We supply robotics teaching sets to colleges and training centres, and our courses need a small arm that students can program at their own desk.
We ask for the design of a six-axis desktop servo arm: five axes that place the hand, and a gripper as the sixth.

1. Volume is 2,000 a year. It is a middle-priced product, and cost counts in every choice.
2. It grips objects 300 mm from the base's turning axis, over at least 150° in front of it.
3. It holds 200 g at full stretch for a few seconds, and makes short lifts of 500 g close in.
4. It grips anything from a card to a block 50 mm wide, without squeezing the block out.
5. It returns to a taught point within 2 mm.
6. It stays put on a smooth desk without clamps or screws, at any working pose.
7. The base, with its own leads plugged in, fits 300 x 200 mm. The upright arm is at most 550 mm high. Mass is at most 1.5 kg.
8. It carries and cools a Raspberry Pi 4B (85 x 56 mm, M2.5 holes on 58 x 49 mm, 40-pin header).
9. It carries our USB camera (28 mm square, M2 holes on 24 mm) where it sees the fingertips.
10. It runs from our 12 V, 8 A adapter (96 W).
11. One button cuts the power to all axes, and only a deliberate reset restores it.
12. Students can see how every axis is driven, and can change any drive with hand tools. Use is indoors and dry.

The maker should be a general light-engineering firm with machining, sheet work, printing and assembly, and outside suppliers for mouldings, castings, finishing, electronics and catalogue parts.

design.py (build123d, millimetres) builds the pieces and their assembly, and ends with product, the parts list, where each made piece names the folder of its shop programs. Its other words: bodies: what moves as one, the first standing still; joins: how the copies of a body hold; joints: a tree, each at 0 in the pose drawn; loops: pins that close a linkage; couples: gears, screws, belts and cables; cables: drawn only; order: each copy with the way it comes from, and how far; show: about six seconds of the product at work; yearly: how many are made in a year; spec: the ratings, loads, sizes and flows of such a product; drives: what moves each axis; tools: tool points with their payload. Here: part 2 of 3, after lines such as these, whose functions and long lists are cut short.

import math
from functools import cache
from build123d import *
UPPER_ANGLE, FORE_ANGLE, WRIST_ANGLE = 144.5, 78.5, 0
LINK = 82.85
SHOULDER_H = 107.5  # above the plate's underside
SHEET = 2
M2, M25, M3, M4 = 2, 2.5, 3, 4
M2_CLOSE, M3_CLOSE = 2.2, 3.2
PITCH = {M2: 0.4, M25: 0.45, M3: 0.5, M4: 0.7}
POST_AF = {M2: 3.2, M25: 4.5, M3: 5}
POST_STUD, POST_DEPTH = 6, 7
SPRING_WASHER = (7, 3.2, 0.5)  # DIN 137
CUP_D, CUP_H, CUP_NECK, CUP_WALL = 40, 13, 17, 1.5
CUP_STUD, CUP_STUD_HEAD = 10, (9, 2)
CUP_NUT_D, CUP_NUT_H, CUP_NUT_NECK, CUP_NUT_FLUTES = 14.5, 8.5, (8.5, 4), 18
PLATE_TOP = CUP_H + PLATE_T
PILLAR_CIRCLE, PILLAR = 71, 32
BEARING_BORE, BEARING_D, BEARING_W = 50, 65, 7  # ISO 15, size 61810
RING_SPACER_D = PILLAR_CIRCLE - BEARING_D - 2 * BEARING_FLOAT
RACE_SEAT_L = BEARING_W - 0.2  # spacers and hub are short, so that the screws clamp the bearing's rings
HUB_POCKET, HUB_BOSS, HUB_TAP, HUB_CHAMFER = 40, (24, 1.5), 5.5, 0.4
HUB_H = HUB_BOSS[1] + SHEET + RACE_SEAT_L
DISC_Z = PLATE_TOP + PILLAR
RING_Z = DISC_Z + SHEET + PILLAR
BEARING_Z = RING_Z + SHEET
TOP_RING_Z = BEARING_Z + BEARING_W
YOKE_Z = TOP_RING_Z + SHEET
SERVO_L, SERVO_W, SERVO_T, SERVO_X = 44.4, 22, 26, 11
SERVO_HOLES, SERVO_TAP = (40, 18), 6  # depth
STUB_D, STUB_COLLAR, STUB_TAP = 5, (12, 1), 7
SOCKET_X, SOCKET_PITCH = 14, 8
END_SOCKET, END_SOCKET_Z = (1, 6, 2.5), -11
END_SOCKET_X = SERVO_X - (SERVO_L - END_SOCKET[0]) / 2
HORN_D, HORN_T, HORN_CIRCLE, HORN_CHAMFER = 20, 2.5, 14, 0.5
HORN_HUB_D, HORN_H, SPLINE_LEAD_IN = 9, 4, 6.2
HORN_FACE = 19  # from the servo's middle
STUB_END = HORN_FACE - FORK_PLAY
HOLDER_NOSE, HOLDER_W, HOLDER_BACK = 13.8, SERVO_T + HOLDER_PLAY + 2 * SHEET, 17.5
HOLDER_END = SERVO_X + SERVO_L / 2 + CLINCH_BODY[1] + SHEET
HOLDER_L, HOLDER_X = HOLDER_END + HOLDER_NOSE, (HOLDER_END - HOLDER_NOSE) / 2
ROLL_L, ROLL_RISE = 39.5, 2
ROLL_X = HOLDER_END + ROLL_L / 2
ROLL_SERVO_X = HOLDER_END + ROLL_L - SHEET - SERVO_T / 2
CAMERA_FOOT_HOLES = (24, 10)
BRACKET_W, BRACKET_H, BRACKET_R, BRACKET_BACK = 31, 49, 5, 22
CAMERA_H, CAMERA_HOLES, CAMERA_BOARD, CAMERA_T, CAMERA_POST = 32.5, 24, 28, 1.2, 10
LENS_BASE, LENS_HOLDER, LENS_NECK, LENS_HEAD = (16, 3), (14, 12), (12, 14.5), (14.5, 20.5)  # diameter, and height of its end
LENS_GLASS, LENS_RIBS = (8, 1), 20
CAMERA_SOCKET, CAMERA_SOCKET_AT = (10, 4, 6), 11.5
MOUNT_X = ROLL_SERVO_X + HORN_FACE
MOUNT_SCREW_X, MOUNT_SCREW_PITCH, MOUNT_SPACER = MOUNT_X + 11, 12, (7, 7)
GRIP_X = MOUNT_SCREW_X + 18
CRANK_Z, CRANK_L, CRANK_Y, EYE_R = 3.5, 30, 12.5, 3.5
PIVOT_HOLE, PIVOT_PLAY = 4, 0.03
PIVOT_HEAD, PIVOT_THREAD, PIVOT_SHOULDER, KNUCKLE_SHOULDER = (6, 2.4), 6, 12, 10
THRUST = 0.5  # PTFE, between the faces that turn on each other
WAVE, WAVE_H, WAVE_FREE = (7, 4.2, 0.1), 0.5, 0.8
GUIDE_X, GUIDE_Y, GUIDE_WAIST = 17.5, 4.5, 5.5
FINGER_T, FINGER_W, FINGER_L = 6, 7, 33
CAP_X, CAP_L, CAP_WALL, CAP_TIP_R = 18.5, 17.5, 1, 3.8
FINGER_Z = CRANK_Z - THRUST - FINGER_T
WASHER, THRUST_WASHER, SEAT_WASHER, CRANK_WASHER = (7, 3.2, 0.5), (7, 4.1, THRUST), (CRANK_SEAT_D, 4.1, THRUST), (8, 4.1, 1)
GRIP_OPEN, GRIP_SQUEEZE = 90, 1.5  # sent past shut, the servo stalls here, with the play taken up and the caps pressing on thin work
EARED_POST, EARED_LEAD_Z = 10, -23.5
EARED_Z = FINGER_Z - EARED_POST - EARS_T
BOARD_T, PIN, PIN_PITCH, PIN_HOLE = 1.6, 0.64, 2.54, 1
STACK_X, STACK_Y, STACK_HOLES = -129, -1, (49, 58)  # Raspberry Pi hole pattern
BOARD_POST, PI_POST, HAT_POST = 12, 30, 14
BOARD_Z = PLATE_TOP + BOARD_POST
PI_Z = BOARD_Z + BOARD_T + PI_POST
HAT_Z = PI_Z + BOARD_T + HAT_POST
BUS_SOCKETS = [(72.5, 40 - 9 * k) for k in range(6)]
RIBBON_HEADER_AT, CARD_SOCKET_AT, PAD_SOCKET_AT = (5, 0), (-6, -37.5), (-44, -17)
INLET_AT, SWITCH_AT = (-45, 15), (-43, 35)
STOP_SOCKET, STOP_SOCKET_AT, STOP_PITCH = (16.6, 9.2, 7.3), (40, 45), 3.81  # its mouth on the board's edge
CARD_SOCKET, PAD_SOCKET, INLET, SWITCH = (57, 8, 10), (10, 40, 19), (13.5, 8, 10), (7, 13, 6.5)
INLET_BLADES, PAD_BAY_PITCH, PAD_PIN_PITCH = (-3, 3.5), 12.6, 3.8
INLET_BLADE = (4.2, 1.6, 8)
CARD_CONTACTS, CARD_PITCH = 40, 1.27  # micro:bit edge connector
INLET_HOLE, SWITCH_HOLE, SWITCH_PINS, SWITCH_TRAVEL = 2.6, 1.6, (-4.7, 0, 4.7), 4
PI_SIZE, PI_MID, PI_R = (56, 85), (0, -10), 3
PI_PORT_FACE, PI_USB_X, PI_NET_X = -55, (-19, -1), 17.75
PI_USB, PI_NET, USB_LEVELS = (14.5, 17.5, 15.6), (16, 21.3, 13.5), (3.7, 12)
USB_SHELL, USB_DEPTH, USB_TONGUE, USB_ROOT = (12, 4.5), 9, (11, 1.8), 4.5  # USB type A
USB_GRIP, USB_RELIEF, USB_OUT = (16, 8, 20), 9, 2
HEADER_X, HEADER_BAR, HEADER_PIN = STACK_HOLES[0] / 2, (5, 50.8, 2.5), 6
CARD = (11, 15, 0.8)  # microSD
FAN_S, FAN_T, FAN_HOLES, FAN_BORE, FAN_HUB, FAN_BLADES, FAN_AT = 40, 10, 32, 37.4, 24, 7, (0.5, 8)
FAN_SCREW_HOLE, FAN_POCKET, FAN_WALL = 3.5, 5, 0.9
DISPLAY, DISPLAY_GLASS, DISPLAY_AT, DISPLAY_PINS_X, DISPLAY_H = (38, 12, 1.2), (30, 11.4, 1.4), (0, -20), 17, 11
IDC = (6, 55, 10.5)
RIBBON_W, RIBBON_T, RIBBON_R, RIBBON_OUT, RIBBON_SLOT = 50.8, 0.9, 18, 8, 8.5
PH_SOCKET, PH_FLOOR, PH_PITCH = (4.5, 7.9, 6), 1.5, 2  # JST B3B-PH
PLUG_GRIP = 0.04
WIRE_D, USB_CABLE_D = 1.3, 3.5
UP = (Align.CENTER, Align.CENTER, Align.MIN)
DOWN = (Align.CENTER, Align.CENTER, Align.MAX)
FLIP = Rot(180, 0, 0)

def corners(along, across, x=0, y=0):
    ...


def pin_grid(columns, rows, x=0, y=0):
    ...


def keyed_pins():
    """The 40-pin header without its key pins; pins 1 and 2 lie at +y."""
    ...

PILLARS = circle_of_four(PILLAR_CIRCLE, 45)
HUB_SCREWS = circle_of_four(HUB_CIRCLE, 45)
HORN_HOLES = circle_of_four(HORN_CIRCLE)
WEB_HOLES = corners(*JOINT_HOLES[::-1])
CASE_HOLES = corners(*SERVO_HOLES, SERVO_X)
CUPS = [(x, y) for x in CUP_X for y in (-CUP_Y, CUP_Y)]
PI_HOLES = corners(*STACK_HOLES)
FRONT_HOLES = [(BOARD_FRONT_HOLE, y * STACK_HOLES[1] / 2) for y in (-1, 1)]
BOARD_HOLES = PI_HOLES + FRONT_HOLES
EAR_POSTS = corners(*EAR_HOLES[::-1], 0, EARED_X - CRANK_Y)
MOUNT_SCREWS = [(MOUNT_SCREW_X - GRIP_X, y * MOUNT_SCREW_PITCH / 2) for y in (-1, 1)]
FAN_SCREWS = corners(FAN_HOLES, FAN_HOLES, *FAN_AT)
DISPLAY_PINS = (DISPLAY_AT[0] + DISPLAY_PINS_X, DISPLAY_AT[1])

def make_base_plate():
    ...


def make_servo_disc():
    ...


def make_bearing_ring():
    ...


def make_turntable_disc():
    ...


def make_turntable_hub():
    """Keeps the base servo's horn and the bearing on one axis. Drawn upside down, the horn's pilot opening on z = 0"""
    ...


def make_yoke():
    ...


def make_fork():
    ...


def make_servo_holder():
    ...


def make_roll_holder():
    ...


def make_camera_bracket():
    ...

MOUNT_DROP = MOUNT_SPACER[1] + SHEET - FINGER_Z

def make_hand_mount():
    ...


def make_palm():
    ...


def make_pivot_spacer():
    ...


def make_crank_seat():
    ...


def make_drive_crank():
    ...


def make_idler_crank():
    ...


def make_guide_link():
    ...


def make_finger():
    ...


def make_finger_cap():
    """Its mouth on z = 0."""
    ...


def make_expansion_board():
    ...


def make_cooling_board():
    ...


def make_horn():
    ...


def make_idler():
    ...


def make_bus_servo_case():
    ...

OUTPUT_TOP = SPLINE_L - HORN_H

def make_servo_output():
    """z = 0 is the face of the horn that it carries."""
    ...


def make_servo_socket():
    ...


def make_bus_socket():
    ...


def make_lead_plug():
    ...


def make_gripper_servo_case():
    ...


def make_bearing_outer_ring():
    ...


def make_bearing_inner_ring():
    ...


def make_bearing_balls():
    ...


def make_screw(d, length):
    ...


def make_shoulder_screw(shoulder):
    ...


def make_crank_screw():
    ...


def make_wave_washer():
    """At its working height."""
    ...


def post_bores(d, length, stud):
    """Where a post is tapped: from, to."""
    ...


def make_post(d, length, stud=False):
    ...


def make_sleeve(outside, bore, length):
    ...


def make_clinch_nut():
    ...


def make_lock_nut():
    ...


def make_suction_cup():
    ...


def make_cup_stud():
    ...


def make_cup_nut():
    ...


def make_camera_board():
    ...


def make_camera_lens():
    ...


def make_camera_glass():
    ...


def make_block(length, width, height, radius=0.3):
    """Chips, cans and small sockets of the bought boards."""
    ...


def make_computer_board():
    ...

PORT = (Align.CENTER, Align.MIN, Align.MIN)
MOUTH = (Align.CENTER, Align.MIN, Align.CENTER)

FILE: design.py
def make_usb_socket():
    """Two ports, their mouths on y = 0."""
    with BuildPart() as socket:
        Box(*PI_USB, align=PORT)
        fillet(socket.edges().filter_by(Axis.Y), 0.6)
        with Locations(*[(0, 0, z) for z in USB_LEVELS]):
            Box(USB_SHELL[0], USB_DEPTH, USB_SHELL[1] - PLUG_GRIP, align=MOUTH, mode=Mode.SUBTRACT)
            Box(USB_TONGUE[0] - PLUG_GRIP, USB_DEPTH + USB_ROOT, USB_TONGUE[1], align=PORT, mode=Mode.SUBTRACT)
        with Locations((0, 2, PI_USB[2] - 0.3)), GridLocations(6, 0, 2, 1):  # spring leaves
            Box(1.8, 7, 1, align=PORT, mode=Mode.SUBTRACT)
    return socket.part


@cache
def make_usb_tongue():
    with BuildPart() as tongue:
        with Locations((0, 0.5, 0)):
            Box(USB_TONGUE[0], USB_DEPTH + USB_ROOT - 0.5, USB_TONGUE[1], align=PORT)
    return tongue.part


def make_network_socket():
    with BuildPart() as socket:
        Box(*PI_NET, align=PORT)
        with Locations((0, 0, 4)):  # RJ45 mouth and latch way
            Box(11.8, 14, 7.5, align=PORT, mode=Mode.SUBTRACT)
        with Locations((0, 0, 1.5)):
            Box(6, 14, 3, align=PORT, mode=Mode.SUBTRACT)
    return socket.part


def make_side_port():
    with BuildPart() as port:
        with BuildSketch(Plane.YZ), Locations((0, 1.6)):
            RectangleRounded(8, 3.2, 1)
        extrude(amount=7.5)
        with BuildSketch(Plane.YZ), Locations((0, 1.6)):
            RectangleRounded(7.2, 2.4, 0.7)
        extrude(amount=6, mode=Mode.SUBTRACT)
    return port.part


def make_card_slot():
    with BuildPart() as slot:
        Box(13, 12, 1.6, align=DOWN)
        with Locations((0, 0.5, -0.4)):
            Box(CARD[0] - PLUG_GRIP, 11, CARD[2], align=DOWN, mode=Mode.SUBTRACT)
    return slot.part


def pin_header(pins):
    with BuildPart() as header:
        Box(*HEADER_BAR, align=UP)
        with Locations(*pins):
            Box(PIN, PIN, HEADER_BAR[2] + HEADER_PIN, align=UP)
    return header.part


def make_computer_header():
    return pin_header(pin_grid(2, 20))


def make_ribbon_header():
    return pin_header(keyed_pins())


STACKING_H = HAT_POST - HEADER_BAR[2]


def make_stacking_header():
    with BuildPart() as header:
        Box(*HEADER_BAR[:2], STACKING_H, align=UP)
        with Locations(*keyed_pins()):
            Box(PIN, PIN, HAT_POST + BOARD_T + HEADER_PIN, align=UP)
        with Locations(*pin_grid(2, 20)):
            Box(PIN - PLUG_GRIP, PIN, HEADER_PIN + 0.5, align=UP, mode=Mode.SUBTRACT)
    return header.part


def make_ribbon_plug():
    with BuildPart() as plug:
        Box(*IDC, align=UP)
        with Locations(*keyed_pins()):
            Box(PIN - PLUG_GRIP, PIN, HEADER_PIN + 0.3, align=UP, mode=Mode.SUBTRACT)
        with Locations((0, 0, RIBBON_SLOT)):
            Box(IDC[0], RIBBON_W, RIBBON_T, mode=Mode.SUBTRACT)
        with Locations((0, 0, IDC[2])), GridLocations(0, IDC[1], 1, 2):  # latch notches
            Box(3, 2.4, 10, mode=Mode.SUBTRACT)
    return plug.part


LOWER_PLUG_Z = BOARD_Z + BOARD_T + HEADER_BAR[2]
UPPER_PLUG_Z = HAT_Z + BOARD_T + HEADER_BAR[2]


def make_ribbon():
    """Out of the upper plug, round under the computer and back into the lower plug, whose slot is on z = 0."""
    top = UPPER_PLUG_Z - LOWER_PLUG_Z
    low, bow, half = top - 2 * RIBBON_R, HEADER_X + RIBBON_OUT, IDC[0] / 2
    start, turn, end = HEADER_X - half, RIBBON_HEADER_AT[0] - half, RIBBON_HEADER_AT[0] + half
    with BuildPart() as ribbon:
        with BuildSketch(Plane.XZ):
            with BuildLine():
                for t in (-RIBBON_T / 2, RIBBON_T / 2):
                    Line((start, top + t), (bow, top + t))
                    ThreePointArc((bow, top + t), (bow + RIBBON_R + t, top - RIBBON_R), (bow, low - t))
                    Line((bow, low - t), (turn, low - t))
                    ThreePointArc((turn, low - t), (turn - low / 2 + t, low / 2), (turn, t))
                    Line((turn, t), (end, t))
                Line((end, -RIBBON_T / 2), (end, RIBBON_T / 2))
                Line((start, top - RIBBON_T / 2), (start, top + RIBBON_T / 2))
            make_face()
        extrude(amount=RIBBON_W / 2, both=True)
    return ribbon.part


def make_usb_plug_shell():
    """Its tip on y = 0, the grip behind it."""
    with BuildPart() as shell:
        with Locations((0, -USB_DEPTH - USB_OUT, 0)):
            Box(USB_SHELL[0], USB_DEPTH + USB_OUT, USB_SHELL[1], align=MOUTH)
        with Locations((0, -USB_DEPTH, 0)):
            Box(USB_TONGUE[0] + 0.3, USB_DEPTH, USB_TONGUE[1] + 0.1, align=PORT, mode=Mode.SUBTRACT)
    return shell.part


def make_usb_plug_grip():
    wide, high, long = USB_GRIP
    front = USB_DEPTH + USB_OUT
    with BuildPart() as grip:
        with Locations((0, -front - long, 0)):
            Box(wide, long, high, align=MOUTH)
        chamfer(grip.edges().filter_by(Axis.Z).group_by(Axis.Y)[0], 4)
        fillet(grip.edges().filter_by(Plane.XY), 1)
        with Locations(Plane.XZ.offset(front + long)):
            Cone(3, USB_CABLE_D / 2 + 0.5, USB_RELIEF, align=UP)
            with Locations(*[(0, 0, z) for z in (2, 4.5, 7)]):
                Cylinder(3.1, 1)
    return grip.part


FAN_STRUT = 1.5


def make_fan_frame():
    with BuildPart() as frame:
        with BuildSketch():
            RectangleRounded(FAN_S, FAN_S, 3.5)
            Circle(FAN_BORE / 2, mode=Mode.SUBTRACT)
        extrude(amount=FAN_T)
        Cylinder(FAN_HUB / 2, FAN_STRUT, align=UP)
        with PolarLocations(FAN_BORE / 4, 3):
            Box(FAN_BORE / 2 + 1, 3, FAN_STRUT, align=UP)
        Cylinder(1.5, FAN_T - 3, align=UP)  # spindle
        with Locations(*corners(FAN_HOLES, FAN_HOLES)):
            Hole(FAN_SCREW_HOLE / 2)
        with BuildSketch(Plane.XY.offset(FAN_T)):  # corner pockets, which take the screws' heads
            RectangleRounded(FAN_S - 2 * FAN_WALL, FAN_S - 2 * FAN_WALL, 3.5 - FAN_WALL)
            Circle(FAN_BORE / 2 + FAN_WALL, mode=Mode.SUBTRACT)
        extrude(amount=-FAN_POCKET, mode=Mode.SUBTRACT)
    return frame.part


def make_fan_rotor():
    low, high = FAN_STRUT + 0.5, FAN_T - 0.3
    with BuildPart() as rotor:
        with Locations((0, 0, (low + high) / 2)):
            Cylinder(FAN_HUB / 2, high - low)
            fillet(rotor.edges().group_by(Axis.Z)[-1], 1)
            with PolarLocations(FAN_HUB / 2 + 2.2, FAN_BLADES):
                Box(7, 10, 0.8, rotation=(35, 0, 0))
        Cylinder(1.55, FAN_T - 2.9, align=UP, mode=Mode.SUBTRACT)
    return rotor.part


def make_display_board():
    """z = 0 is the top of its socket."""
    bar = HEADER_BAR[2]
    with BuildPart() as board:
        with Locations((0, 0, bar)):
            Box(*DISPLAY, align=UP)
        with Locations((DISPLAY_PINS_X, 0)):
            Box(PIN_PITCH, 4 * PIN_PITCH, bar, align=UP)
            with Locations(*pin_grid(1, 4)):
                Box(PIN, PIN, HEADER_PIN, align=DOWN)
                Box(PIN, PIN, bar + DISPLAY[2] + 1, align=UP)
    return board.part


def make_display_socket():
    high = DISPLAY_H - HEADER_BAR[2]
    with BuildPart() as socket:
        Box(PIN_PITCH, 4 * PIN_PITCH, high, align=UP)
        with Locations(*[(x, y, high) for x, y in pin_grid(1, 4)]):
            Box(PIN - PLUG_GRIP, PIN, HEADER_PIN + 0.3, align=DOWN, mode=Mode.SUBTRACT)
    return socket.part


def make_card_socket():
    with BuildPart() as socket:  # micro:bit edge connector
        Box(*CARD_SOCKET, align=UP)
        with Locations((0, 0, CARD_SOCKET[2])):
            Box(CARD_CONTACTS * CARD_PITCH + 1.2, 1.8, 7, align=DOWN, mode=Mode.SUBTRACT)
    return socket.part


def make_gamepad_socket():
    wide, long, high = PAD_SOCKET
    with BuildPart() as socket:  # PS2 receiver, nine pins in three bays
        with BuildSketch():
            RectangleRounded(wide, long, 3)
        extrude(amount=high)
        Box(wide + 2, long + 1, 2, align=UP)
        with BuildSketch(Plane.XY.offset(high)), GridLocations(0, PAD_BAY_PITCH, 1, 3):
            RectangleRounded(wide - 3, PAD_BAY_PITCH - 1, 1.5)
            with GridLocations(0, PAD_PIN_PITCH, 1, 3):
                Circle(0.9, mode=Mode.SUBTRACT)
        extrude(amount=-8, mode=Mode.SUBTRACT)
    return socket.part


def make_supply_inlet():
    with BuildPart() as inlet:  # T connector, polarised by its crossed blades; the adapter has the shrouded half
        Box(*INLET, align=UP)
        fillet(inlet.edges().filter_by(Axis.Z), 0.8)
        for x, turn in zip(INLET_BLADES, (0, 90)):
            with Locations((x, 0, INLET[2])):
                Box(*INLET_BLADE, rotation=(0, 0, turn), align=UP)
    return inlet.part


def make_stop_socket():
    """For the stop box's lead, its mouth on y = 0."""
    wide, long, high = STOP_SOCKET
    with BuildPart() as socket:
        Box(*STOP_SOCKET, align=PORT)
        with Locations((0, 0, 1)):
            Box(wide - 2, long - 1.5, high - 2, align=PORT, mode=Mode.SUBTRACT)
        with Locations((0, 1, high / 2)), GridLocations(STOP_PITCH, 0, 4, 1):
            Box(1, long - 1.5, 1, align=MOUTH)
    return socket.part


def make_power_switch():
    with BuildPart() as switch:
        Box(*SWITCH, align=UP)
        with Locations((0, 0, SWITCH[2])):
            Box(4.2, 4 + SWITCH_TRAVEL, 1, align=DOWN, mode=Mode.SUBTRACT)
    return switch.part


def make_power_slider():
    with BuildPart() as slider:
        Box(4, 4, 5, align=UP)
        fillet(slider.edges().group_by(Axis.Z)[-1], 0.5)
    return slider.part


# ======== Places. A link's frame has x along it, y along its axis and z toward the holder's back.

def link_frame(before, angle):
    x, _, z = (before * Pos(LINK, 0, 0)).position
    return Pos(x, 0, z) * Rot(0, -angle, 0)


UPRIGHT = Pos(0, 0, CUP_H + SHOULDER_H - LINK) * Rot(0, -90, 0)
UPPER = link_frame(UPRIGHT, UPPER_ANGLE)
FORE = link_frame(UPPER, FORE_ANGLE)
WRIST = link_frame(FORE, WRIST_ANGLE)
LINKS = (UPPER, FORE, WRIST)
HAND = WRIST * Pos(0, 0, ROLL_RISE)
GRIP = HAND * Pos(GRIP_X, 0, 0)
ACROSS, ALONG = Rot(90, 0, 0), Rot(0, 90, 0)

DISC = Pos(0, 0, DISC_Z) * Rot(0, 0, 180)
SERVOS = [DISC * Pos(0, 0, SHEET + SERVO_T / 2), *[link * ACROSS for link in LINKS], HAND * Pos(ROLL_SERVO_X, 0, 0) * ALONG]
EARED = GRIP * Pos(0, -CRANK_Y, EARED_Z) * Rot(0, 0, 90)
HUBS = [link * Pos(LINK, 0, 0) * ACROSS for link in (UPRIGHT, UPPER, FORE)]
FACE = Pos(0, 0, HORN_FACE)
HORNS = [SERVOS[0] * FACE, *[hub * FACE for hub in HUBS], SERVOS[4] * Rot(0, 0, 45) * FACE, GRIP * Pos(0, -CRANK_Y, CRANK_Z)]
IDLERS = [hub * FLIP * FACE for hub in HUBS]
ENDS = [link * Pos(HOLDER_END, 0, 0) * ALONG for link in LINKS]
ROLL_TOP = WRIST * Pos(ROLL_X, 0, HOLDER_BACK)
CAMERA_SEAT = ROLL_TOP * Pos(SHEET - BRACKET_BACK, 0, CAMERA_H) * ALONG
CAMERA = CAMERA_SEAT * Pos(0, 0, CAMERA_POST)
PALM = GRIP * Pos(0, 0, FINGER_Z)
SIDES = (-1, 1)
GUIDE_PIVOTS = [(GUIDE_X, side * GUIDE_Y) for side in SIDES]
FINGER_PIVOTS = [(GUIDE_X + CRANK_L, side * GUIDE_Y) for side in SIDES]
CRANK_PIVOTS = [(CRANK_L, side * CRANK_Y) for side in SIDES]
CRANK_TOP, LOW_GUIDE_Z = CRANK_Z + SHEET, FINGER_Z - THRUST - SHEET
IDLER_PIVOT = GRIP * Pos(0, CRANK_Y, 0)

STACK = Pos(STACK_X, STACK_Y, 0)
BOARD_TOP, PI_TOP, HAT_TOP = (STACK * Pos(0, 0, z + BOARD_T) for z in (BOARD_Z, PI_Z, HAT_Z))
USB_PORTS = [PI_TOP * Pos(x, PI_PORT_FACE, z) for x in PI_USB_X for z in USB_LEVELS]
USB_PLUG = USB_PORTS[2] * Pos(0, USB_DEPTH, 0)
SERVO_SOCKETS = [servo * Pos(SOCKET_X, 0, PH_SOCKET[2] - SERVO_T / 2) * FLIP for servo in SERVOS]
PLUGS = [BOARD_TOP * Pos(*BUS_SOCKETS[-1], PH_FLOOR), *[socket * Pos(0, side * SOCKET_PITCH / 2, PH_FLOOR) for socket in SERVO_SOCKETS for side in SIDES]]


def spread(frame, points, z=0, turn=Location()):
    return [frame * Pos(x, y, z) * turn for x, y in points]


def point(frame, x=0, y=0, z=0):
    return [round(v, 3) for v in (frame * Pos(x, y, z)).position]


def way(frame, x=0, y=0, z=1):
    return [round(v, 5) for v in (frame * Pos(x, y, z)).position - frame.position]


WORLD = Location()
HELD_HOLES = [(x, y) for x, y in CASE_HOLES if y > 0]
FREE_HOLES = [(x, y) for x, y in CASE_HOLES if y < 0]
CASE_SEAT, HOLDER_SEAT = SERVO_T / 2 + SHEET, HOLDER_W / 2
WEB_SEATS = [p for end in ENDS for p in spread(end, WEB_HOLES, SHEET)]
WEB_WASHERS = [p * Pos(0, 0, WASHER[2]) for p in WEB_SEATS]  # on plain washers, which keep the screws' tips off the servo
BRACKET_SEATS = spread(ROLL_TOP, corners(*CAMERA_FOOT_HOLES), SHEET)
MOUNT_SEATS = spread(PALM, MOUNT_SCREWS, SHEET)
ON_WASHER = Pos(0, 0, SPRING_WASHER[2])
PIVOT_SEATS = spread(GRIP, GUIDE_PIVOTS + FINGER_PIVOTS, CRANK_TOP)
KNUCKLE_SEATS = [*spread(GRIP, CRANK_PIVOTS, CRANK_TOP + THRUST), IDLER_PIVOT * Pos(0, 0, FINGER_Z) * FLIP]
SHOULDER_ENDS = [seat * Pos(0, 0, -length) * FLIP for seats, length in ((PIVOT_SEATS, PIVOT_SHOULDER), (KNUCKLE_SEATS, KNUCKLE_SHOULDER)) for seat in seats]
THRUST_SEATS = [GRIP * Pos(x, y, z) for pivots, third in ((GUIDE_PIVOTS + FINGER_PIVOTS, LOW_GUIDE_Z - THRUST), (CRANK_PIVOTS, CRANK_TOP))
                for x, y in pivots for z in (CRANK_Z - THRUST, FINGER_Z - THRUST, third)]

if __name__ == "__main__":
    cup, cup_nut, ring, pivot_spacer = make_suction_cup(), make_cup_nut(), make_bearing_ring(), make_pivot_spacer()
    holder, fork, horn, idler = make_servo_holder(), make_fork(), make_horn(), make_idler()
    servo, output, servo_socket, bus_socket, plug = make_bus_servo_case(), make_servo_output(), make_servo_socket(), make_bus_socket(), make_lead_plug()
    guide, finger, cap, lock_nut, washer = make_guide_link(), make_finger(), make_finger_cap(), make_lock_nut(), make_sleeve(*WASHER)
    usb_socket, tongue, side_port, ribbon_plug = make_usb_socket(), make_usb_tongue(), make_side_port(), make_ribbon_plug()
    clinch_nut, camera_holes = make_clinch_nut(), corners(CAMERA_HOLES, CAMERA_HOLES)
    assembly = Compound(children=[
        Pos(0, 0, CUP_H) * make_base_plate(),  # Base plate-1
        *[p * cup for p in spread(WORLD, CUPS)],  # Suction cup
        *[p * make_cup_stud() for p in spread(WORLD, CUPS)],  # Cup stud
        *[p * cup_nut for p in spread(WORLD, CUPS, PLATE_TOP)],  # Cup nut
        *[p * make_post(M3, PILLAR) for p in spread(WORLD, PILLARS, PLATE_TOP)],  # Lower pillar
        *[p * make_post(M3, PILLAR, True) for p in spread(WORLD, PILLARS, DISC_Z + SHEET)],  # Upper pillar
        *[p * make_sleeve(RING_SPACER_D, M3_CLOSE, RACE_SEAT_L) for p in spread(WORLD, PILLARS, BEARING_Z)],  # Ring spacer
        *[p * make_screw(M3, 8) for p in spread(WORLD, PILLARS, CUP_H, FLIP)],  # Pillar screw
        *[p * make_screw(M3, 16) for p in spread(WORLD, PILLARS, YOKE_Z)],  # Ring screw
        DISC * make_servo_disc(),  # Servo disc-1
        *[Pos(0, 0, z) * ring for z in (RING_Z, TOP_RING_Z)],  # Bearing ring
        Pos(0, 0, BEARING_Z) * make_bearing_outer_ring(),  # Bearing outer ring-1
        Pos(0, 0, BEARING_Z) * make_bearing_balls(),  # Bearing balls-1
        Pos(0, 0, BEARING_Z) * make_bearing_inner_ring(),  # Bearing inner ring-1
        HORNS[0] * Pos(0, 0, -HUB_BOSS[1]) * FLIP * make_turntable_hub(),  # Turntable hub-1
        Pos(0, 0, TOP_RING_Z) * make_turntable_disc(),  # Turntable disc-1
        *[p * make_screw(M2, 6) for p in spread(WORLD, HUB_SCREWS, YOKE_Z)],  # Hub screw
        Pos(0, 0, YOKE_Z) * make_yoke(),  # Yoke-1
        *[p * make_screw(M3, 10) for p in spread(WORLD, WEB_HOLES, YOKE_Z + SHEET)],  # Yoke screw
        *[p * lock_nut for p in spread(WORLD, WEB_HOLES, TOP_RING_Z, FLIP)],  # Yoke nut

        *[p * servo for p in SERVOS],  # Bus servo case
        *[p * output for p in HORNS[:5]],  # Bus servo output
        *[p * servo_socket for p in SERVO_SOCKETS],  # Bus servo socket
        *[p * Pos(END_SOCKET_X, 0, END_SOCKET_Z) * make_block(*END_SOCKET) for p in SERVOS],  # Bus servo end socket
        *[p * horn for p in HORNS],  # Horn
        *[p * idler for p in IDLERS],  # Idler
        *[p * make_screw(M3, 5) for p in HORNS],  # Spline screw
        *[p * Pos(0, 0, STUB_END - HORN_FACE) * make_screw(M3, 6) for p in IDLERS],  # Idler screw
        *[p * make_screw(M2, 5) for disc in HORNS[:5] + IDLERS for p in spread(disc, HORN_HOLES, SHEET)],  # Horn screw
        *[p * make_screw(M2, 6) for p in spread(DISC, CASE_HOLES, 0, FLIP)],  # Case screw
        *[p * make_screw(M2, 6) for s in SERVOS[1:4] for p in spread(s, HELD_HOLES, HOLDER_SEAT) + spread(s, HELD_HOLES, -HOLDER_SEAT, FLIP)],  # Case screw
        *[p * make_screw(M2, 6) for p in spread(SERVOS[4], CASE_HOLES, CASE_SEAT)],  # Case screw
        *[p * make_screw(M2, 5) for s in SERVOS[1:4] for p in spread(s, FREE_HOLES, -SERVO_T / 2, FLIP)],  # Lid screw
        *[link * Pos(HOLDER_X, 0, HOLDER_BACK) * FLIP * holder for link in LINKS],  # Servo holder
        *[p * fork for p in ENDS[:2]],  # Fork
        *[p * ON_WASHER * make_screw(M3, 6) for p in WEB_WASHERS],  # Web screw
        *[p * washer for p in WEB_SEATS],  # Web washer
        *[p * make_sleeve(*SPRING_WASHER) for p in WEB_WASHERS + BRACKET_SEATS + MOUNT_SEATS],  # Spring washer
        *[p * Pos(0, 0, -2 * SHEET) * FLIP * clinch_nut for p in WEB_SEATS + BRACKET_SEATS],  # Clinch nut
        *[p * Pos(0, 0, -2 * SHEET - MOUNT_SPACER[1]) * FLIP * clinch_nut for p in MOUNT_SEATS],  # Clinch nut
        ROLL_TOP * FLIP * make_roll_holder(),  # Roll holder-1

        ROLL_TOP * make_camera_bracket(),  # Camera bracket-1
        *[p * ON_WASHER * make_screw(M3, 6) for p in BRACKET_SEATS],  # Bracket screw
        *[p * make_post(M2, CAMERA_POST) for p in spread(CAMERA_SEAT, camera_holes)],  # Camera post
        *[p * make_screw(M2, 5) for p in spread(CAMERA_SEAT, camera_holes, -SHEET, FLIP) + spread(CAMERA, camera_holes, CAMERA_T)],  # Camera screw
        CAMERA * make_camera_board(),  # Camera board-1
        CAMERA * Pos(0, 0, CAMERA_T) * make_camera_lens(),  # Camera lens-1
        CAMERA * Pos(0, 0, CAMERA_T + LENS_HEAD[1] - 2 * LENS_GLASS[1]) * make_camera_glass(),  # Camera glass-1
        CAMERA * Pos(-CAMERA_SOCKET_AT, 0, 0) * Rot(180, 0, 90) * make_block(*CAMERA_SOCKET),  # Camera socket-1

        HAND * Pos(MOUNT_X, 0, -MOUNT_DROP) * make_hand_mount(),  # Hand mount-1
        *[p * make_sleeve(MOUNT_SPACER[0], M3_CLOSE, MOUNT_SPACER[1]) for p in spread(PALM, MOUNT_SCREWS, -MOUNT_SPACER[1])],  # Mount spacer
        *[p * ON_WASHER * make_screw(M3, 14) for p in MOUNT_SEATS],  # Mount screw
        PALM * make_palm(),  # Palm-1
        *[p * make_post(M3, EARED_POST) for p in spread(PALM, EAR_POSTS, -EARED_POST)],  # Ear post
        *[p * make_screw(M3, 6) for p in spread(PALM, EAR_POSTS, SHEET) + spread(GRIP, EAR_POSTS, EARED_Z, FLIP)],  # Ear screw
        EARED * make_gripper_servo_case(),  # Gripper servo case-1
        HORNS[5] * output,  # Gripper servo output-1
        HORNS[5] * make_drive_crank(),  # Drive crank-1
        *[p * make_crank_screw() for p in spread(HORNS[5], HORN_HOLES, SHEET)],  # Crank screw
        IDLER_PIVOT * Pos(0, 0, CRANK_Z) * make_idler_crank(),  # Idler crank-1
        *[p * guide for z in (CRANK_Z, LOW_GUIDE_Z) for p in spread(GRIP, GUIDE_PIVOTS, z)],  # Guide link
        PALM * Pos(*FINGER_PIVOTS[0], FINGER_T) * FLIP * finger,  # Finger-1
        PALM * Pos(*FINGER_PIVOTS[1], 0) * finger,  # Finger-2
        *[p * cap for p in spread(PALM * Pos(CAP_X, 0, 0), FINGER_PIVOTS, FINGER_T / 2, ALONG)],  # Finger cap
        *[p * pivot_spacer for p in spread(PALM, GUIDE_PIVOTS, FINGER_T)],  # Pivot spacer
        IDLER_PIVOT * Pos(0, 0, CRANK_Z - THRUST) * make_crank_seat(),  # Crank seat-1
        IDLER_PIVOT * Pos(0, 0, CRANK_Z - THRUST) * make_sleeve(*SEAT_WASHER),  # Seat washer-1
        IDLER_PIVOT * Pos(0, 0, CRANK_TOP) * make_sleeve(*CRANK_WASHER),  # Crank washer-1
        *[p * make_shoulder_screw(PIVOT_SHOULDER) for p in PIVOT_SEATS],  # Pivot screw
        *[p * make_shoulder_screw(KNUCKLE_SHOULDER) for p in KNUCKLE_SEATS],  # Knuckle screw
        *[p * make_sleeve(*THRUST_WASHER) for p in THRUST_SEATS],  # Pivot washer
        *[p * Pos(0, 0, -WAVE_H) * make_wave_washer() for p in SHOULDER_ENDS],  # Wave washer
        *[p * washer for p in SHOULDER_ENDS],  # Nut washer
        *[p * Pos(0, 0, WASHER[2]) * lock_nut for p in SHOULDER_ENDS],  # Lock nut

        *[p * make_post(M25, BOARD_POST) for p in spread(STACK, BOARD_HOLES, PLATE_TOP)],  # Board post
        *[p * make_screw(M25, 8) for p in spread(STACK, BOARD_HOLES, CUP_H, FLIP)],  # Post screw
        STACK * Pos(0, 0, BOARD_Z) * make_expansion_board(),  # Expansion board-1
        *[p * bus_socket for p in spread(BOARD_TOP, BUS_SOCKETS)],  # Bus socket
        BOARD_TOP * Pos(*RIBBON_HEADER_AT) * make_ribbon_header(),  # Ribbon header-1
        BOARD_TOP * Pos(*CARD_SOCKET_AT) * make_card_socket(),  # Card socket-1
        BOARD_TOP * Pos(*PAD_SOCKET_AT) * make_gamepad_socket(),  # Gamepad socket-1
        BOARD_TOP * Pos(*INLET_AT) * make_supply_inlet(),  # Supply inlet-1
        BOARD_TOP * Pos(*STOP_SOCKET_AT) * Rot(0, 0, 180) * make_stop_socket(),  # Stop socket-1
        BOARD_TOP * Pos(*SWITCH_AT) * make_power_switch(),  # Power switch-1
        BOARD_TOP * Pos(*SWITCH_AT) * Pos(0, SWITCH_TRAVEL / 2, SWITCH[2] - 1) * make_power_slider(),  # Power slider-1
        *[p * make_screw(M25, 6) for p in spread(BOARD_TOP, FRONT_HOLES) + spread(HAT_TOP, PI_HOLES)],  # Board screw
        *[p * make_post(M25, PI_POST, True) for p in spread(BOARD_TOP, PI_HOLES)],  # Computer post
        *[p * make_post(M25, HAT_POST, True) for p in spread(PI_TOP, PI_HOLES)],  # Cooler post
        STACK * Pos(0, 0, PI_Z) * make_computer_board(),  # Computer board-1
        *[PI_TOP * Pos(x, PI_PORT_FACE, 0) * usb_socket for x in PI_USB_X],  # Computer USB socket
        *[p * tongue for p in USB_PORTS[:2]],  # Computer USB tongue
        *[p * tongue for p in USB_PORTS[2:]],  # Computer USB3 tongue
        PI_TOP * Pos(PI_NET_X, PI_PORT_FACE, 0) * make_network_socket(),  # Computer network socket-1
        PI_TOP * Pos(HEADER_X, 0, 0) * make_computer_header(),  # Computer header-1
        *[PI_TOP * Pos(-PI_SIZE[0] / 2 - 1, y, 0) * side_port for y in (21.3, 6.5, -7)],  # Computer side port
        PI_TOP * Pos(-22, -21.5, 0) * make_block(14, 7, 6),  # Computer audio socket-1
        PI_TOP * Pos(4.5, 3.25, 0) * make_block(15, 15, 2.4),  # Computer processor-1
        PI_TOP * Pos(4.5, -12.5, 0) * make_block(15, 10, 1),  # Computer memory-1
        PI_TOP * Pos(14.5, 20, 0) * make_block(12, 10.5, 1.6),  # Computer radio-1
        *[p * make_block(22, 4, 5.5) for p in spread(PI_TOP, [(0, 28.5), (-16.5, -14)])],  # Computer flex socket
        STACK * Pos(0, 25, PI_Z) * make_card_slot(),  # Computer card slot-1
        STACK * Pos(0, 27.5, PI_Z - 0.4 - CARD[2]) * make_block(*CARD),  # Memory card-1
        STACK * Pos(0, 0, HAT_Z) * make_cooling_board(),  # Cooling board-1
        PI_TOP * Pos(HEADER_X, 0, HEADER_BAR[2]) * make_stacking_header(),  # Stacking header-1
        HAT_TOP * Pos(*FAN_AT) * make_fan_frame(),  # Fan frame-1
        HAT_TOP * Pos(*FAN_AT) * make_fan_rotor(),  # Fan rotor-1
        *[p * make_screw(M3, 12) for p in spread(HAT_TOP, FAN_SCREWS, FAN_T - FAN_POCKET)],  # Fan screw
        *[p * lock_nut for p in spread(STACK, FAN_SCREWS, HAT_Z, FLIP)],  # Fan nut
        HAT_TOP * Pos(*DISPLAY_PINS) * make_display_socket(),  # Display socket-1
        HAT_TOP * Pos(*DISPLAY_AT, DISPLAY_H - HEADER_BAR[2]) * make_display_board(),  # Display board-1
        HAT_TOP * Pos(*DISPLAY_AT, DISPLAY_H + DISPLAY[2]) * make_block(*DISPLAY_GLASS),  # Display glass-1
        STACK * Pos(*RIBBON_HEADER_AT, LOWER_PLUG_Z) * ribbon_plug,  # Ribbon plug-1
        STACK * Pos(HEADER_X, 0, UPPER_PLUG_Z) * ribbon_plug,  # Ribbon plug-2
        STACK * Pos(0, 0, LOWER_PLUG_Z + RIBBON_SLOT) * make_ribbon(),  # Ribbon-1
        USB_PLUG * make_usb_plug_shell(),  # USB plug shell-1
        USB_PLUG * make_usb_plug_grip(),  # USB plug grip-1
        *[p * plug for p in PLUGS],  # Lead plug
    ])


# ======== The product

def named(piece, first, last=None):
    return [f"{piece}-{k}" for k in range(first, (last or first) + 1)]


def four(piece, k):
    """The k-th set of four copies, from 0."""
    return named(piece, 4 * k + 1, 4 * k + 4)


def made(folder, finish, material="aluminium 5052-H32", **more):
    return {"folder": folder, "material": material, "finish": finish, **more}


def bought(name, material, finish, grams, **more):
    return {"bought": name, "material": material, "finish": finish, "grams": grams, **more}


def thread(d, start, end, x=0, y=0, male=False):
    return {"male": male, "d": d, "pitch": PITCH[d], "from": [x, y, start], "to": [x, y, end]}


def screw(d, length, finish="nickel"):
    return {"bought": f"ISO7045 M{d:g}x{length}", "finish": finish}


def post(d, length, grams, stud=False):
    kind = f"male-female hexagon standoff M{d:g} x {length} + {POST_STUD}" if stud else f"hexagon standoff M{d:g} x {length}, female-female"
    threads = [thread(d, *ends) for ends in post_bores(d, length, stud)] + [thread(d, 0, -POST_STUD, male=True)] * stud
    return bought(f"{kind}, {POST_AF[d]:g} across flats, brass", "brass", "brass", grams, threads=threads)


def shoulder_screw(shoulder, grams):
    return bought(f"shoulder screw {PIVOT_HOLE} x {shoulder}, M3 x {PIVOT_THREAD}, pan head, cross recess, stainless", "stainless steel 303", "nickel", grams,
                  threads=[thread(M3, -shoulder, -shoulder - PIVOT_THREAD, male=True)])


def flat_washer(material, sizes, finish, grams):
    outside, bore, thickness = sizes
    return bought(f"{material} washer {bore:g} x {outside:g} x {thickness:g}", material, finish, grams)


GREEN, BLACK = "#0fa87f anodised aluminium", "#1b1c1f anodised aluminium"
BUS_SERVO = "serial bus servo, double-ended, metal gears, potentiometer, 7.4 V 3.2 A stall, 1.47 N m"
GRIPPER_SERVO = "serial bus servo, standard size with ears, metal gears, potentiometer, 7.4 V 1.5 A stall, 0.6 N m"
BEARING = "thin section bearing 50 x 65 x 7, radial, 6.1 kN"
CUP = "suction cup 40 mm, clear PVC, with M4 x 10 stud"
COMPUTER = "Raspberry Pi 4B single-board computer, 5 V 6 W"
CAMERA_UNIT = "USB camera module 640 x 480 with M12 lens, 5 V 0.7 W"
FAN = "axial fan 40 x 40 x 10, 5 V 0.9 W"  # the kind with a 24 hub and sunk screw seats
OLED = "OLED display module 0.91 inch, I2C, 3.3 V"
SLIDE_SWITCH = "slide switch SS-12D10, 5 A, for circuit boards"
USB_A = "USB plug, USB-A, moulded on the camera's cable"
OUTPUT_THREAD = [thread(M3, OUTPUT_TOP, OUTPUT_TOP - SERVO_TAP)]
DISC_THREADS = [thread(M2, 0, -HORN_T, round(x, 3), round(y, 3)) for x, y in HORN_HOLES]
CASE_THREADS = [thread(M2, side * SERVO_T / 2, side * (SERVO_T / 2 - SERVO_TAP), x, y) for x, y in CASE_HOLES for side in SIDES]

PIECES = {
    "Base plate": made("base_plate", BLACK),
    "Servo disc": made("servo_disc", GREEN),
    "Bearing ring": made("bearing_ring", GREEN),
    "Turntable disc": made("turntable_disc", GREEN),
    "Turntable hub": made("turntable_hub", "aluminium", "aluminium 6061-T6", threads=[thread(M2, -HUB_H, HUB_TAP - HUB_H, x, y) for x, y in HUB_SCREWS]),
    "Yoke": made("yoke", GREEN),
    "Servo holder": made("servo_holder", GREEN),
    "Fork": made("fork", GREEN),
    "Roll holder": made("roll_holder", GREEN),
    "Camera bracket": made("camera_bracket", BLACK),
    "Hand mount": made("hand_mount", BLACK),
    "Palm": made("palm", BLACK),
    "Pivot spacer": made("pivot_spacer", "aluminium", "aluminium 6061-T6"),
    "Crank seat": made("crank_seat", "aluminium", "aluminium 6061-T6"),
    "Drive crank": made("drive_crank", BLACK),
    "Idler crank": made("idler_crank", BLACK),
    "Guide link": made("guide_link", BLACK),
    "Finger": made("finger", BLACK),
    "Finger cap": made("finger_cap", "black rubber", "TPE"),
    "Expansion board": made("expansion_board", "black plastic", "FR4"),
    "Cooling board": made("cooling_board", "black plastic", "FR4"),

    "Bus servo case": bought(BUS_SERVO, "pa6, glass-filled", "black plastic", 48, threads=CASE_THREADS + [thread(M3, -STUB_END, STUB_TAP - STUB_END)]),
    "Bus servo output": bought(BUS_SERVO, "steel", "steel", 1.5, threads=OUTPUT_THREAD),
    "Bus servo socket": bought(BUS_SERVO, "pa6", "white plastic", 0.5),
    "Bus servo end socket": bought(BUS_SERVO, "pa6", "white plastic", 0.1),
    "Gripper servo case": bought(GRIPPER_SERVO, "pa6, glass-filled", "black plastic", 46),
    "Gripper servo output": bought(GRIPPER_SERVO, "steel", "steel", 1.5, threads=OUTPUT_THREAD),
    "Horn": bought("servo disc horn 25T, 20 across, four M2 on 14, aluminium, as sold with the servo", "aluminium", "aluminium", 2, threads=DISC_THREADS),
    "Idler": bought("servo idler disc, 20 across, four M2 on 14, aluminium, as sold with the servo", "aluminium", "aluminium", 2, threads=DISC_THREADS),
    "Bearing outer ring": bought(BEARING, "bearing steel", "ground steel", 24.4),
    "Bearing inner ring": bought(BEARING, "bearing steel", "ground steel", 20.7),
    "Bearing balls": bought(BEARING, "steel balls in a cage", "steel", 6.9),
    "Suction cup": bought(CUP, "PVC", "clear", 5.5),
    "Cup stud": bought(CUP, "steel", "nickel", 2, threads=[thread(M4, CUP_H + CUP_STUD, CUP_H, male=True)]),
    "Cup nut": bought("knurled thumb nut M4, clear plastic with insert", "PC", "clear", 1.5, threads=[thread(M4, 0, CUP_NUT_H - 1)]),

    "Lower pillar": post(M3, PILLAR, 5),
    "Upper pillar": post(M3, PILLAR, 6, True),
    "Ear post": post(M3, EARED_POST, 1.3),
    "Camera post": post(M2, CAMERA_POST, 0.5),
    "Board post": post(M25, BOARD_POST, 1.3),
    "Computer post": post(M25, PI_POST, 4.4, True),
    "Cooler post": post(M25, HAT_POST, 2, True),
    "Ring spacer": bought(f"brass spacer sleeve M3, bore 3.2, outside 5, cut to {RACE_SEAT_L:g}", "brass", "brass", 0.8),
    "Mount spacer": bought("aluminium round spacer M3 x 7, plain, outside 7", "aluminium", "aluminium", 0.6),
    "Pivot screw": shoulder_screw(PIVOT_SHOULDER, 1.8), "Knuckle screw": shoulder_screw(KNUCKLE_SHOULDER, 1.6),
    "Pivot washer": flat_washer("PTFE", THRUST_WASHER, "dark grey plastic", 0.03),
    "Seat washer": flat_washer("PTFE", SEAT_WASHER, "dark grey plastic", 0.15),
    "Crank washer": flat_washer("brass", CRANK_WASHER, "brass", 0.3),
    "Wave washer": bought(f"wave spring washer {WAVE[1]:g} x {WAVE[0]:g} x {WAVE[2]:g}, free height {WAVE_FREE:g}, 15 N at {WAVE_H:g}",
                          "spring steel", "bright steel", 0.02, flexible=True),
    "Nut washer": {"bought": "ISO7089 M3"}, "Web washer": {"bought": "ISO7089 M3"},
    "Lock nut": {"bought": "ISO10511 M3"}, "Yoke nut": {"bought": "ISO10511 M3"}, "Fan nut": {"bought": "ISO10511 M3"},
    "Clinch nut": {"bought": "CLINCH M3"},
    "Spring washer": {"bought": "DIN137 M3"},
    # Screws in metal that have no lock nut are set with medium threadlocker, which the joins leave out
    "Pillar screw": screw(M3, 8), "Ring screw": screw(M3, 16), "Hub screw": screw(M2, 6), "Yoke screw": screw(M3, 10),
    "Spline screw": screw(M3, 5), "Idler screw": screw(M3, 6, "blackened steel"), "Horn screw": screw(M2, 5),
    "Case screw": screw(M2, 6, "blackened steel"), "Lid screw": screw(M2, 5), "Web screw": screw(M3, 6),
    "Bracket screw": screw(M3, 6), "Camera screw": screw(M2, 5), "Mount screw": screw(M3, 14), "Ear screw": screw(M3, 6),
    "Crank screw": {"bought": "ISO10642 M2x5", "finish": "nickel"},
    "Post screw": screw(M25, 8), "Board screw": screw(M25, 6), "Fan screw": screw(M3, 12, "blackened steel"),

    "Camera board": bought(CAMERA_UNIT, "FR4", "dark grey plastic", 3),
    "Camera lens": bought(CAMERA_UNIT, "PC", "black plastic", 4.5),
    "Camera glass": bought(CAMERA_UNIT, "glass", "clear", 0.2),
    "Camera socket": bought(CAMERA_UNIT, "pa6", "white plastic", 0.3),
    "Computer board": bought(COMPUTER, "FR4", "#1f9e3c plastic", 19),
    "Computer USB socket": bought(COMPUTER, "steel", "nickel", 4.5),
    "Computer USB tongue": bought(COMPUTER, "PBT", "black plastic", 0.2),
    "Computer USB3 tongue": bought(COMPUTER, "PBT", "#1d6fd0 plastic", 0.2),
    "Computer network socket": bought(COMPUTER, "steel", "nickel", 6),
    "Computer header": bought(COMPUTER, "PBT", "black plastic", 3),
    "Computer side port": bought(COMPUTER, "steel", "nickel", 0.6),
    "Computer audio socket": bought(COMPUTER, "PBT", "black plastic", 0.8),
    "Computer processor": bought(COMPUTER, "copper", "nickel", 2.5),
    "Computer memory": bought(COMPUTER, "epoxy", "black plastic", 0.4),
    "Computer radio": bought(COMPUTER, "steel", "nickel", 0.6),
    "Computer flex socket": bought(COMPUTER, "PBT", "white plastic", 0.6),
    "Computer card slot": bought(COMPUTER, "steel", "nickel", 0.4),
    "Memory card": bought("microSD memory card 32 GB", "epoxy", "black plastic", 0.25),
    "Fan frame": bought(FAN, "pbt, glass-filled", "black plastic", 9.9),
    "Fan rotor": bought(FAN, "pbt, glass-filled", "dark grey plastic", 6.8),
    "Display board": bought(OLED, "FR4", "#1d4f9c plastic", 1.8),
    "Display glass": bought(OLED, "glass", "#141c2c plastic", 1.2),
    "Display socket": bought("pin header, female 1x4, 2.54 mm pitch, 8.5 mm high", "PBT", "black plastic", 0.4),
    "Stacking header": bought("stacking pin header, female 2x20, 2.54 mm pitch, long pins, two cut for the key", "PBT", "black plastic", 6),
    "Ribbon header": bought("40-pin ribbon header, upright, 2.54 mm pitch, two pins drawn for the key", "PBT", "black plastic", 3),
    "Ribbon plug": bought("IDC socket plug 2x20, 2.54 mm pitch, with two keying plugs", "PBT", "black plastic", 4),
    "Ribbon": bought("flat ribbon cable, 40 ways, 1.27 mm pitch", "PVC", "light grey plastic", 9, flexible=True),
    "Bus socket": bought("JST PH socket, 3 ways, upright", "pa6", "white plastic", 0.3),
    "Lead plug": bought("JST PH plug PHR-3, 3 ways, crimped on its lead", "pa6", "white plastic", 0.2),
    "Card socket": bought("micro:bit edge connector socket, upright", "PBT", "black plastic", 7),
    "Gamepad socket": bought("PS2 gamepad socket, 9 pins, upright", "PBT", "black plastic", 8),
    "Supply inlet": bought("T plug inlet, 2 blades, 12 V 25 A, for circuit boards", "pa6", "red plastic", 3),
    "Stop socket": bought("plug-in terminal header, 4 ways, 3.81 mm pitch, side entry", "PBT", "black plastic", 1.2),
    "Power switch": bought(SLIDE_SWITCH, "steel", "nickel", 1.8),
    "Power slider": bought(SLIDE_SWITCH, "POM", "black plastic", 0.2),
    "USB plug shell": bought(USB_A, "steel", "nickel", 2),
    "USB plug grip": bought(USB_A, "PVC", "black plastic", 4),
}


def hub(k):
    """What turns with the horn of servo k, from 1; servos 2 to 4 have an idler too."""
    output, screws = (f"Bus servo output-{k}", four("Horn screw", k - 1)) if k < 6 else ("Gripper servo output-1", four("Crank screw", 0))
    idler = [f"Idler-{k - 1}", *four("Horn screw", k + 3)] if k in (2, 3, 4) else []
    return [output, f"Horn-{k}", f"Spline screw-{k}", *screws, *idler]


def servo_unit(k):
    return [f"Bus servo case-{k}", f"Bus servo socket-{k}", f"Bus servo end socket-{k}"]


def link_parts(k):
    """Link k, from 1: servo k + 1 in its holder."""
    return [*servo_unit(k + 1), f"Servo holder-{k}", f"Idler screw-{k}", *four("Case screw", k), *four("Web screw", k - 1), *four("Web washer", k - 1),
            *four("Spring washer", k - 1), *four("Clinch nut", k - 1), *named("Lid screw", 2 * k - 1, 2 * k), *named("Lead plug", 2 * k + 2, 2 * k + 3)]


def pivot(k):
    """Pivots 1 and 2 are the palm's, 3 and 4 the fingers', 5 and 6 the knuckles, and 7 is the idler crank's."""
    washers = named("Pivot washer", 3 * k - 2, 3 * k) if k < 7 else ["Seat washer-1", "Crank washer-1"]
    return [f"Pivot screw-{k}" if k < 5 else f"Knuckle screw-{k - 4}", *washers, f"Wave washer-{k}", f"Nut washer-{k}", f"Lock nut-{k}"]


def pivot_washers(level, first, last):
    """Those pivots' washers above the finger (1), below it (2), or outside the links (3)."""
    return [f"Pivot washer-{3 * (k - 1) + level}" for k in range(first, last + 1)]


CAMERA_PARTS = ["Camera board-1", "Camera lens-1", "Camera glass-1", "Camera socket-1"]
COMPUTER_PARTS = [f"Computer {name}-{k + 1}" for name, count in (
    ("board", 1), ("USB socket", 2), ("USB tongue", 2), ("USB3 tongue", 2), ("network socket", 1), ("header", 1), ("side port", 3),
    ("audio socket", 1), ("processor", 1), ("memory", 1), ("radio", 1), ("flex socket", 2), ("card slot", 1)) for k in range(count)]
BOARD_PARTS = [*named("Bus socket", 1, 6), "Ribbon header-1", "Card socket-1", "Gamepad socket-1", "Supply inlet-1", "Stop socket-1"]

BODIES = {
    "base": ["Base plate-1"],
    "turret": [*hub(1), *hub(2), "Turntable hub-1", "Bearing inner ring-1", "Turntable disc-1", *four("Hub screw", 0),
               "Yoke-1", *four("Yoke screw", 0), *four("Yoke nut", 0)],
    "upper arm": [*link_parts(1), "Fork-1", *hub(3)],
    "forearm": [*link_parts(2), "Fork-2", *hub(4)],
    "wrist": [*link_parts(3), "Roll holder-1", *servo_unit(5), *four("Case screw", 4), *named("Lead plug", 10, 11), "Camera bracket-1",
              *four("Bracket screw", 0), *four("Spring washer", 3), *four("Clinch nut", 3), *four("Camera post", 0), *named("Camera screw", 1, 8), *CAMERA_PARTS],
    "hand": [*hub(5), "Hand mount-1", *named("Mount spacer", 1, 2), *named("Mount screw", 1, 2), "Palm-1", *four("Ear post", 0), *named("Ear screw", 1, 8),
             *named("Spring washer", 17, 18), *named("Clinch nut", 17, 18), "Gripper servo case-1", *named("Pivot spacer", 1, 2), "Crank seat-1",
             *pivot(1), *pivot(2), *pivot(7)],
    "drive crank": [*hub(6), "Drive crank-1"],
    "idler crank": ["Idler crank-1"],
    "right finger": ["Finger-1", "Finger cap-1", *pivot(3), *pivot(5)],
    "left finger": ["Finger-2", "Finger cap-2", *pivot(4), *pivot(6)],
    "right upper guide": ["Guide link-1"], "left upper guide": ["Guide link-2"],
    "right lower guide": ["Guide link-3"], "left lower guide": ["Guide link-4"],
    "fan rotor": ["Fan rotor-1"],
    "power slider": ["Power slider-1"],
}
GUIDES = [("right upper guide", "right finger", 0, CRANK_Z), ("left upper guide", "left finger", 1, CRANK_Z),
          ("right lower guide", "right finger", 0, LOW_GUIDE_Z), ("left lower guide", "left finger", 1, LOW_GUIDE_Z)]


def hinge(name, on, moves, at, axis, span=None):
    return {"name": name, "type": "hinge", "on": on, "moves": moves, "at": at, "axis": axis, **({"range": span} if span else {})}


def pitch_range(before, angle):
    """90 degrees each way from the straight arm; forward is positive."""
    return [angle - before - 90, angle - before + 90]


Y_AXIS, Z_AXIS, PALM_UP = [0, 1, 0], [0, 0, 1], way(GRIP)
JOINTS = [
    hinge("base turn", "base", "turret", [0, 0, BEARING_Z + BEARING_W / 2], Z_AXIS, [-90, 90]),
    hinge("shoulder", "turret", "upper arm", point(UPPER), Y_AXIS, pitch_range(90, UPPER_ANGLE)),
    hinge("elbow", "upper arm", "forearm", point(FORE), Y_AXIS, pitch_range(UPPER_ANGLE, FORE_ANGLE)),
    hinge("wrist pitch", "forearm", "wrist", point(WRIST), Y_AXIS, pitch_range(FORE_ANGLE, WRIST_ANGLE)),
    hinge("wrist roll", "wrist", "hand", point(HORNS[4], z=-HORN_H), way(HAND, 1, 0, 0), [-90, 180]),
    hinge("gripper", "hand", "drive crank", point(HORNS[5], z=-HORN_H), way(GRIP, z=-1), [-GRIP_SQUEEZE, GRIP_OPEN]),
    hinge("idler crank", "hand", "idler crank", point(GRIP, 0, CRANK_Y, CRANK_Z + SHEET / 2), PALM_UP),
    hinge("right knuckle", "drive crank", "right finger", point(GRIP, *CRANK_PIVOTS[0], CRANK_Z + SHEET / 2), PALM_UP),
    hinge("left knuckle", "idler crank", "left finger", point(GRIP, *CRANK_PIVOTS[1], CRANK_Z + SHEET / 2), PALM_UP),
    *[hinge(body, "hand", body, point(GRIP, *GUIDE_PIVOTS[side], z + SHEET / 2), PALM_UP) for body, _, side, z in GUIDES],
    hinge("fan", "base", "fan rotor", point(HAT_TOP, *FAN_AT, FAN_T / 2), Z_AXIS),
    {"name": "power switch", "type": "slide", "on": "base", "moves": "power slider", "at": point(BOARD_TOP, *SWITCH_AT, SWITCH[2]), "axis": Y_AXIS,
     "range": [-SWITCH_TRAVEL, 0], "holds_by": ["Power switch-1", "Power slider-1"]},
]


def put(copies, toward, travel=25):
    return {"put": [copies] if isinstance(copies, str) else copies, "from": toward, "travel": travel}


ABOVE, BELOW, FRONT, BACK = [0, 0, 1], [0, 0, -1], [0, -1, 0], [0, 1, 0]
AHEAD, BEHIND, PALM_DOWN = way(HAND, 1, 0, 0), way(HAND, -1, 0, 0), way(GRIP, z=-1)


def link_order(k, name, bracket):
    """Link k is built aside, its servo pushed against the clinch nuts, and slid between the cheeks before it; the centre screws locate it there."""
    link, along = LINKS[k - 1], way(LINKS[k - 1], 1, 0, 0)
    case_screws = four("Case screw", k)
    steps = [{"put": [f"Servo holder-{k}"]}, {"put": four("Clinch nut", k - 1), "path": [way(link, -8, 0, 0), way(link, z=-45)]}, put(bracket, along),
             *[{"put": four(piece, k - 1), "path": [way(link, 8, 0, 0), way(link, z=-45)]} for piece in ("Web washer", "Spring washer", "Web screw")],
             put([*servo_unit(k + 1), f"Bus servo output-{k + 1}"], way(link, z=-1), 40), put(case_screws[:2], FRONT), put(case_screws[2:], BACK),
             put(named("Lid screw", 2 * k - 1, 2 * k), BACK), put(f"Horn-{k + 1}", FRONT), put(f"Idler-{k}", BACK)]
    return [{"group": name, "steps": steps}, put("@" + name, along, 60),
            put(f"Spline screw-{k + 1}", FRONT), put(f"Idler screw-{k}", BACK), put(four("Horn screw", k), FRONT), put(four("Horn screw", k + 4), BACK)]


ORDER = [
    {"put": ["Base plate-1"]},
    put(four("Lower pillar", 0) + named("Board post", 1, 6), ABOVE), put(four("Pillar screw", 0) + named("Post screw", 1, 6), BELOW),
    *[put([f"Suction cup-{k}", f"Cup stud-{k}"], BELOW) for k in range(1, 7)], put(named("Cup nut", 1, 6), ABOVE),
    {"group": "base drive", "steps": [
        {"put": ["Servo disc-1"]}, put([*servo_unit(1), "Bus servo output-1"], ABOVE), put(four("Case screw", 0), BELOW),
        put("Horn-1", ABOVE), put("Spline screw-1", ABOVE), put("Lead plug-2", BELOW), put("Lead plug-3", BELOW)]},
    put("@base drive", ABOVE), put(four("Upper pillar", 0), ABOVE, 40), put("Bearing ring-1", ABOVE),
    {"group": "hub", "steps": [{"put": ["Turntable hub-1"]}, put(["Bearing outer ring-1", "Bearing balls-1", "Bearing inner ring-1"], ABOVE)]},
    put("@hub", ABOVE), put(four("Horn screw", 0), ABOVE), put(four("Ring spacer", 0), ABOVE), put("Bearing ring-2", ABOVE),
    put(four("Ring screw", 0), ABOVE),  # they clamp the outer ring where horn and hub have centred it
    {"group": "shoulder yoke", "steps": [
        {"put": ["Turntable disc-1"]}, put("Yoke-1", ABOVE), put(four("Yoke screw", 0), ABOVE, 45), put(four("Yoke nut", 0), BELOW)]},
    put("@shoulder yoke", ABOVE), put(four("Hub screw", 0), ABOVE, 45),

    {"group": "controller", "steps": [{"put": ["Expansion board-1"]}, put(BOARD_PARTS, ABOVE), put(["Power switch-1", "Power slider-1"], ABOVE)]},
    put("@controller", ABOVE), put(named("Board screw", 1, 2) + four("Computer post", 0), ABOVE, 40), put("Ribbon plug-1", ABOVE, 40),
    put(COMPUTER_PARTS, ABOVE), put("Memory card-1", BACK), put(four("Cooler post", 0), ABOVE),
    {"group": "cooler", "steps": [
        {"put": ["Cooling board-1"]}, put("Stacking header-1", BELOW), put("Display socket-1", ABOVE), put(["Fan frame-1", "Fan rotor-1"], ABOVE),
        put(four("Fan screw", 0), ABOVE), put(four("Fan nut", 0), BELOW), put(["Display board-1", "Display glass-1"], ABOVE)]},
    put("@cooler", ABOVE), put(named("Board screw", 3, 6), ABOVE), put("Ribbon plug-2", ABOVE),
    {"put": ["Ribbon-1"], "in_place": "threaded"},  # it comes crimped in both plugs, and is folded round the computer as they go on

    {"group": "roll holder", "steps": [{"put": ["Roll holder-1"]}, put(four("Clinch nut", 3), PALM_DOWN, 55)]},
    {"group": "hand mount", "steps": [{"put": ["Hand mount-1"]}, put(named("Clinch nut", 17, 18), PALM_DOWN)]},
    *link_order(1, "upper arm", "Fork-1"), *link_order(2, "forearm", "Fork-2"), *link_order(3, "wrist", "@roll holder"),
    {"put": [*servo_unit(5), "Bus servo output-5"], "path": [way(HAND, -1.7, 0, 0), way(HAND, 0, 0, -24), way(HAND, -4, 0, 0), way(HAND, 0, 0, -30)]},
    put(four("Case screw", 4), AHEAD), put("Horn-5", AHEAD), put("Spline screw-5", AHEAD), put("@hand mount", AHEAD), put(four("Horn screw", 4), AHEAD),
    put("Camera bracket-1", PALM_UP), put(four("Spring washer", 3), PALM_UP), put(four("Bracket screw", 0), PALM_UP),
    put(four("Camera post", 0), AHEAD), put(four("Camera screw", 0), BEHIND), put(CAMERA_PARTS, AHEAD), put(four("Camera screw", 1), AHEAD),
    {"group": "gripper", "steps": [
        {"put": ["Palm-1"]}, put([*named("Pivot spacer", 1, 2), "Crank seat-1"], PALM_UP), put(four("Ear post", 0), PALM_DOWN), put(four("Ear screw", 0), PALM_UP),
        put("Knuckle screw-3", PALM_DOWN),
        *[put(copy, PALM_UP) for copy in ("Seat washer-1", "Idler crank-1", "Crank washer-1", "Wave washer-7", "Nut washer-7", "Lock nut-7")],
        put(["Gripper servo case-1", "Gripper servo output-1"], PALM_DOWN), put(four("Ear screw", 1), PALM_DOWN, 40),
        {"group": "drive crank", "steps": [{"put": ["Horn-6"]}, put("Drive crank-1", PALM_UP), put(four("Crank screw", 0), PALM_UP)]},
        put("@drive crank", PALM_UP), put("Spline screw-6", PALM_UP),
        put(pivot_washers(3, 5, 6) + pivot_washers(1, 1, 2), PALM_UP), put(named("Guide link", 1, 2), PALM_UP),
        put(named("Pivot screw", 1, 4) + named("Knuckle screw", 1, 2), PALM_UP),
        *[put(copies, PALM_DOWN) for copies in (pivot_washers(1, 3, 6), named("Finger", 1, 2), pivot_washers(2, 1, 6), named("Guide link", 3, 4),
                                                pivot_washers(3, 1, 4), named("Wave washer", 1, 6), named("Nut washer", 1, 6), named("Lock nut", 1, 6))],
        put("Finger cap-1", AHEAD), put("Finger cap-2", AHEAD)]},
    put(named("Mount spacer", 1, 2), PALM_UP, 30), put("@gripper", AHEAD, 40), put(named("Spring washer", 17, 18), PALM_UP), put(named("Mount screw", 1, 2), PALM_UP),

    put("Lead plug-1", ABOVE), *[put(plug, BACK) for plug in named("Lead plug", 4, 9)],
    *[{"put": [plug], "path": [way(HAND, -7.3, 0, 0), way(HAND, 0, 0, -35)]} for plug in named("Lead plug", 10, 11)],
    put(["USB plug shell-1", "USB plug grip-1"], FRONT),
]
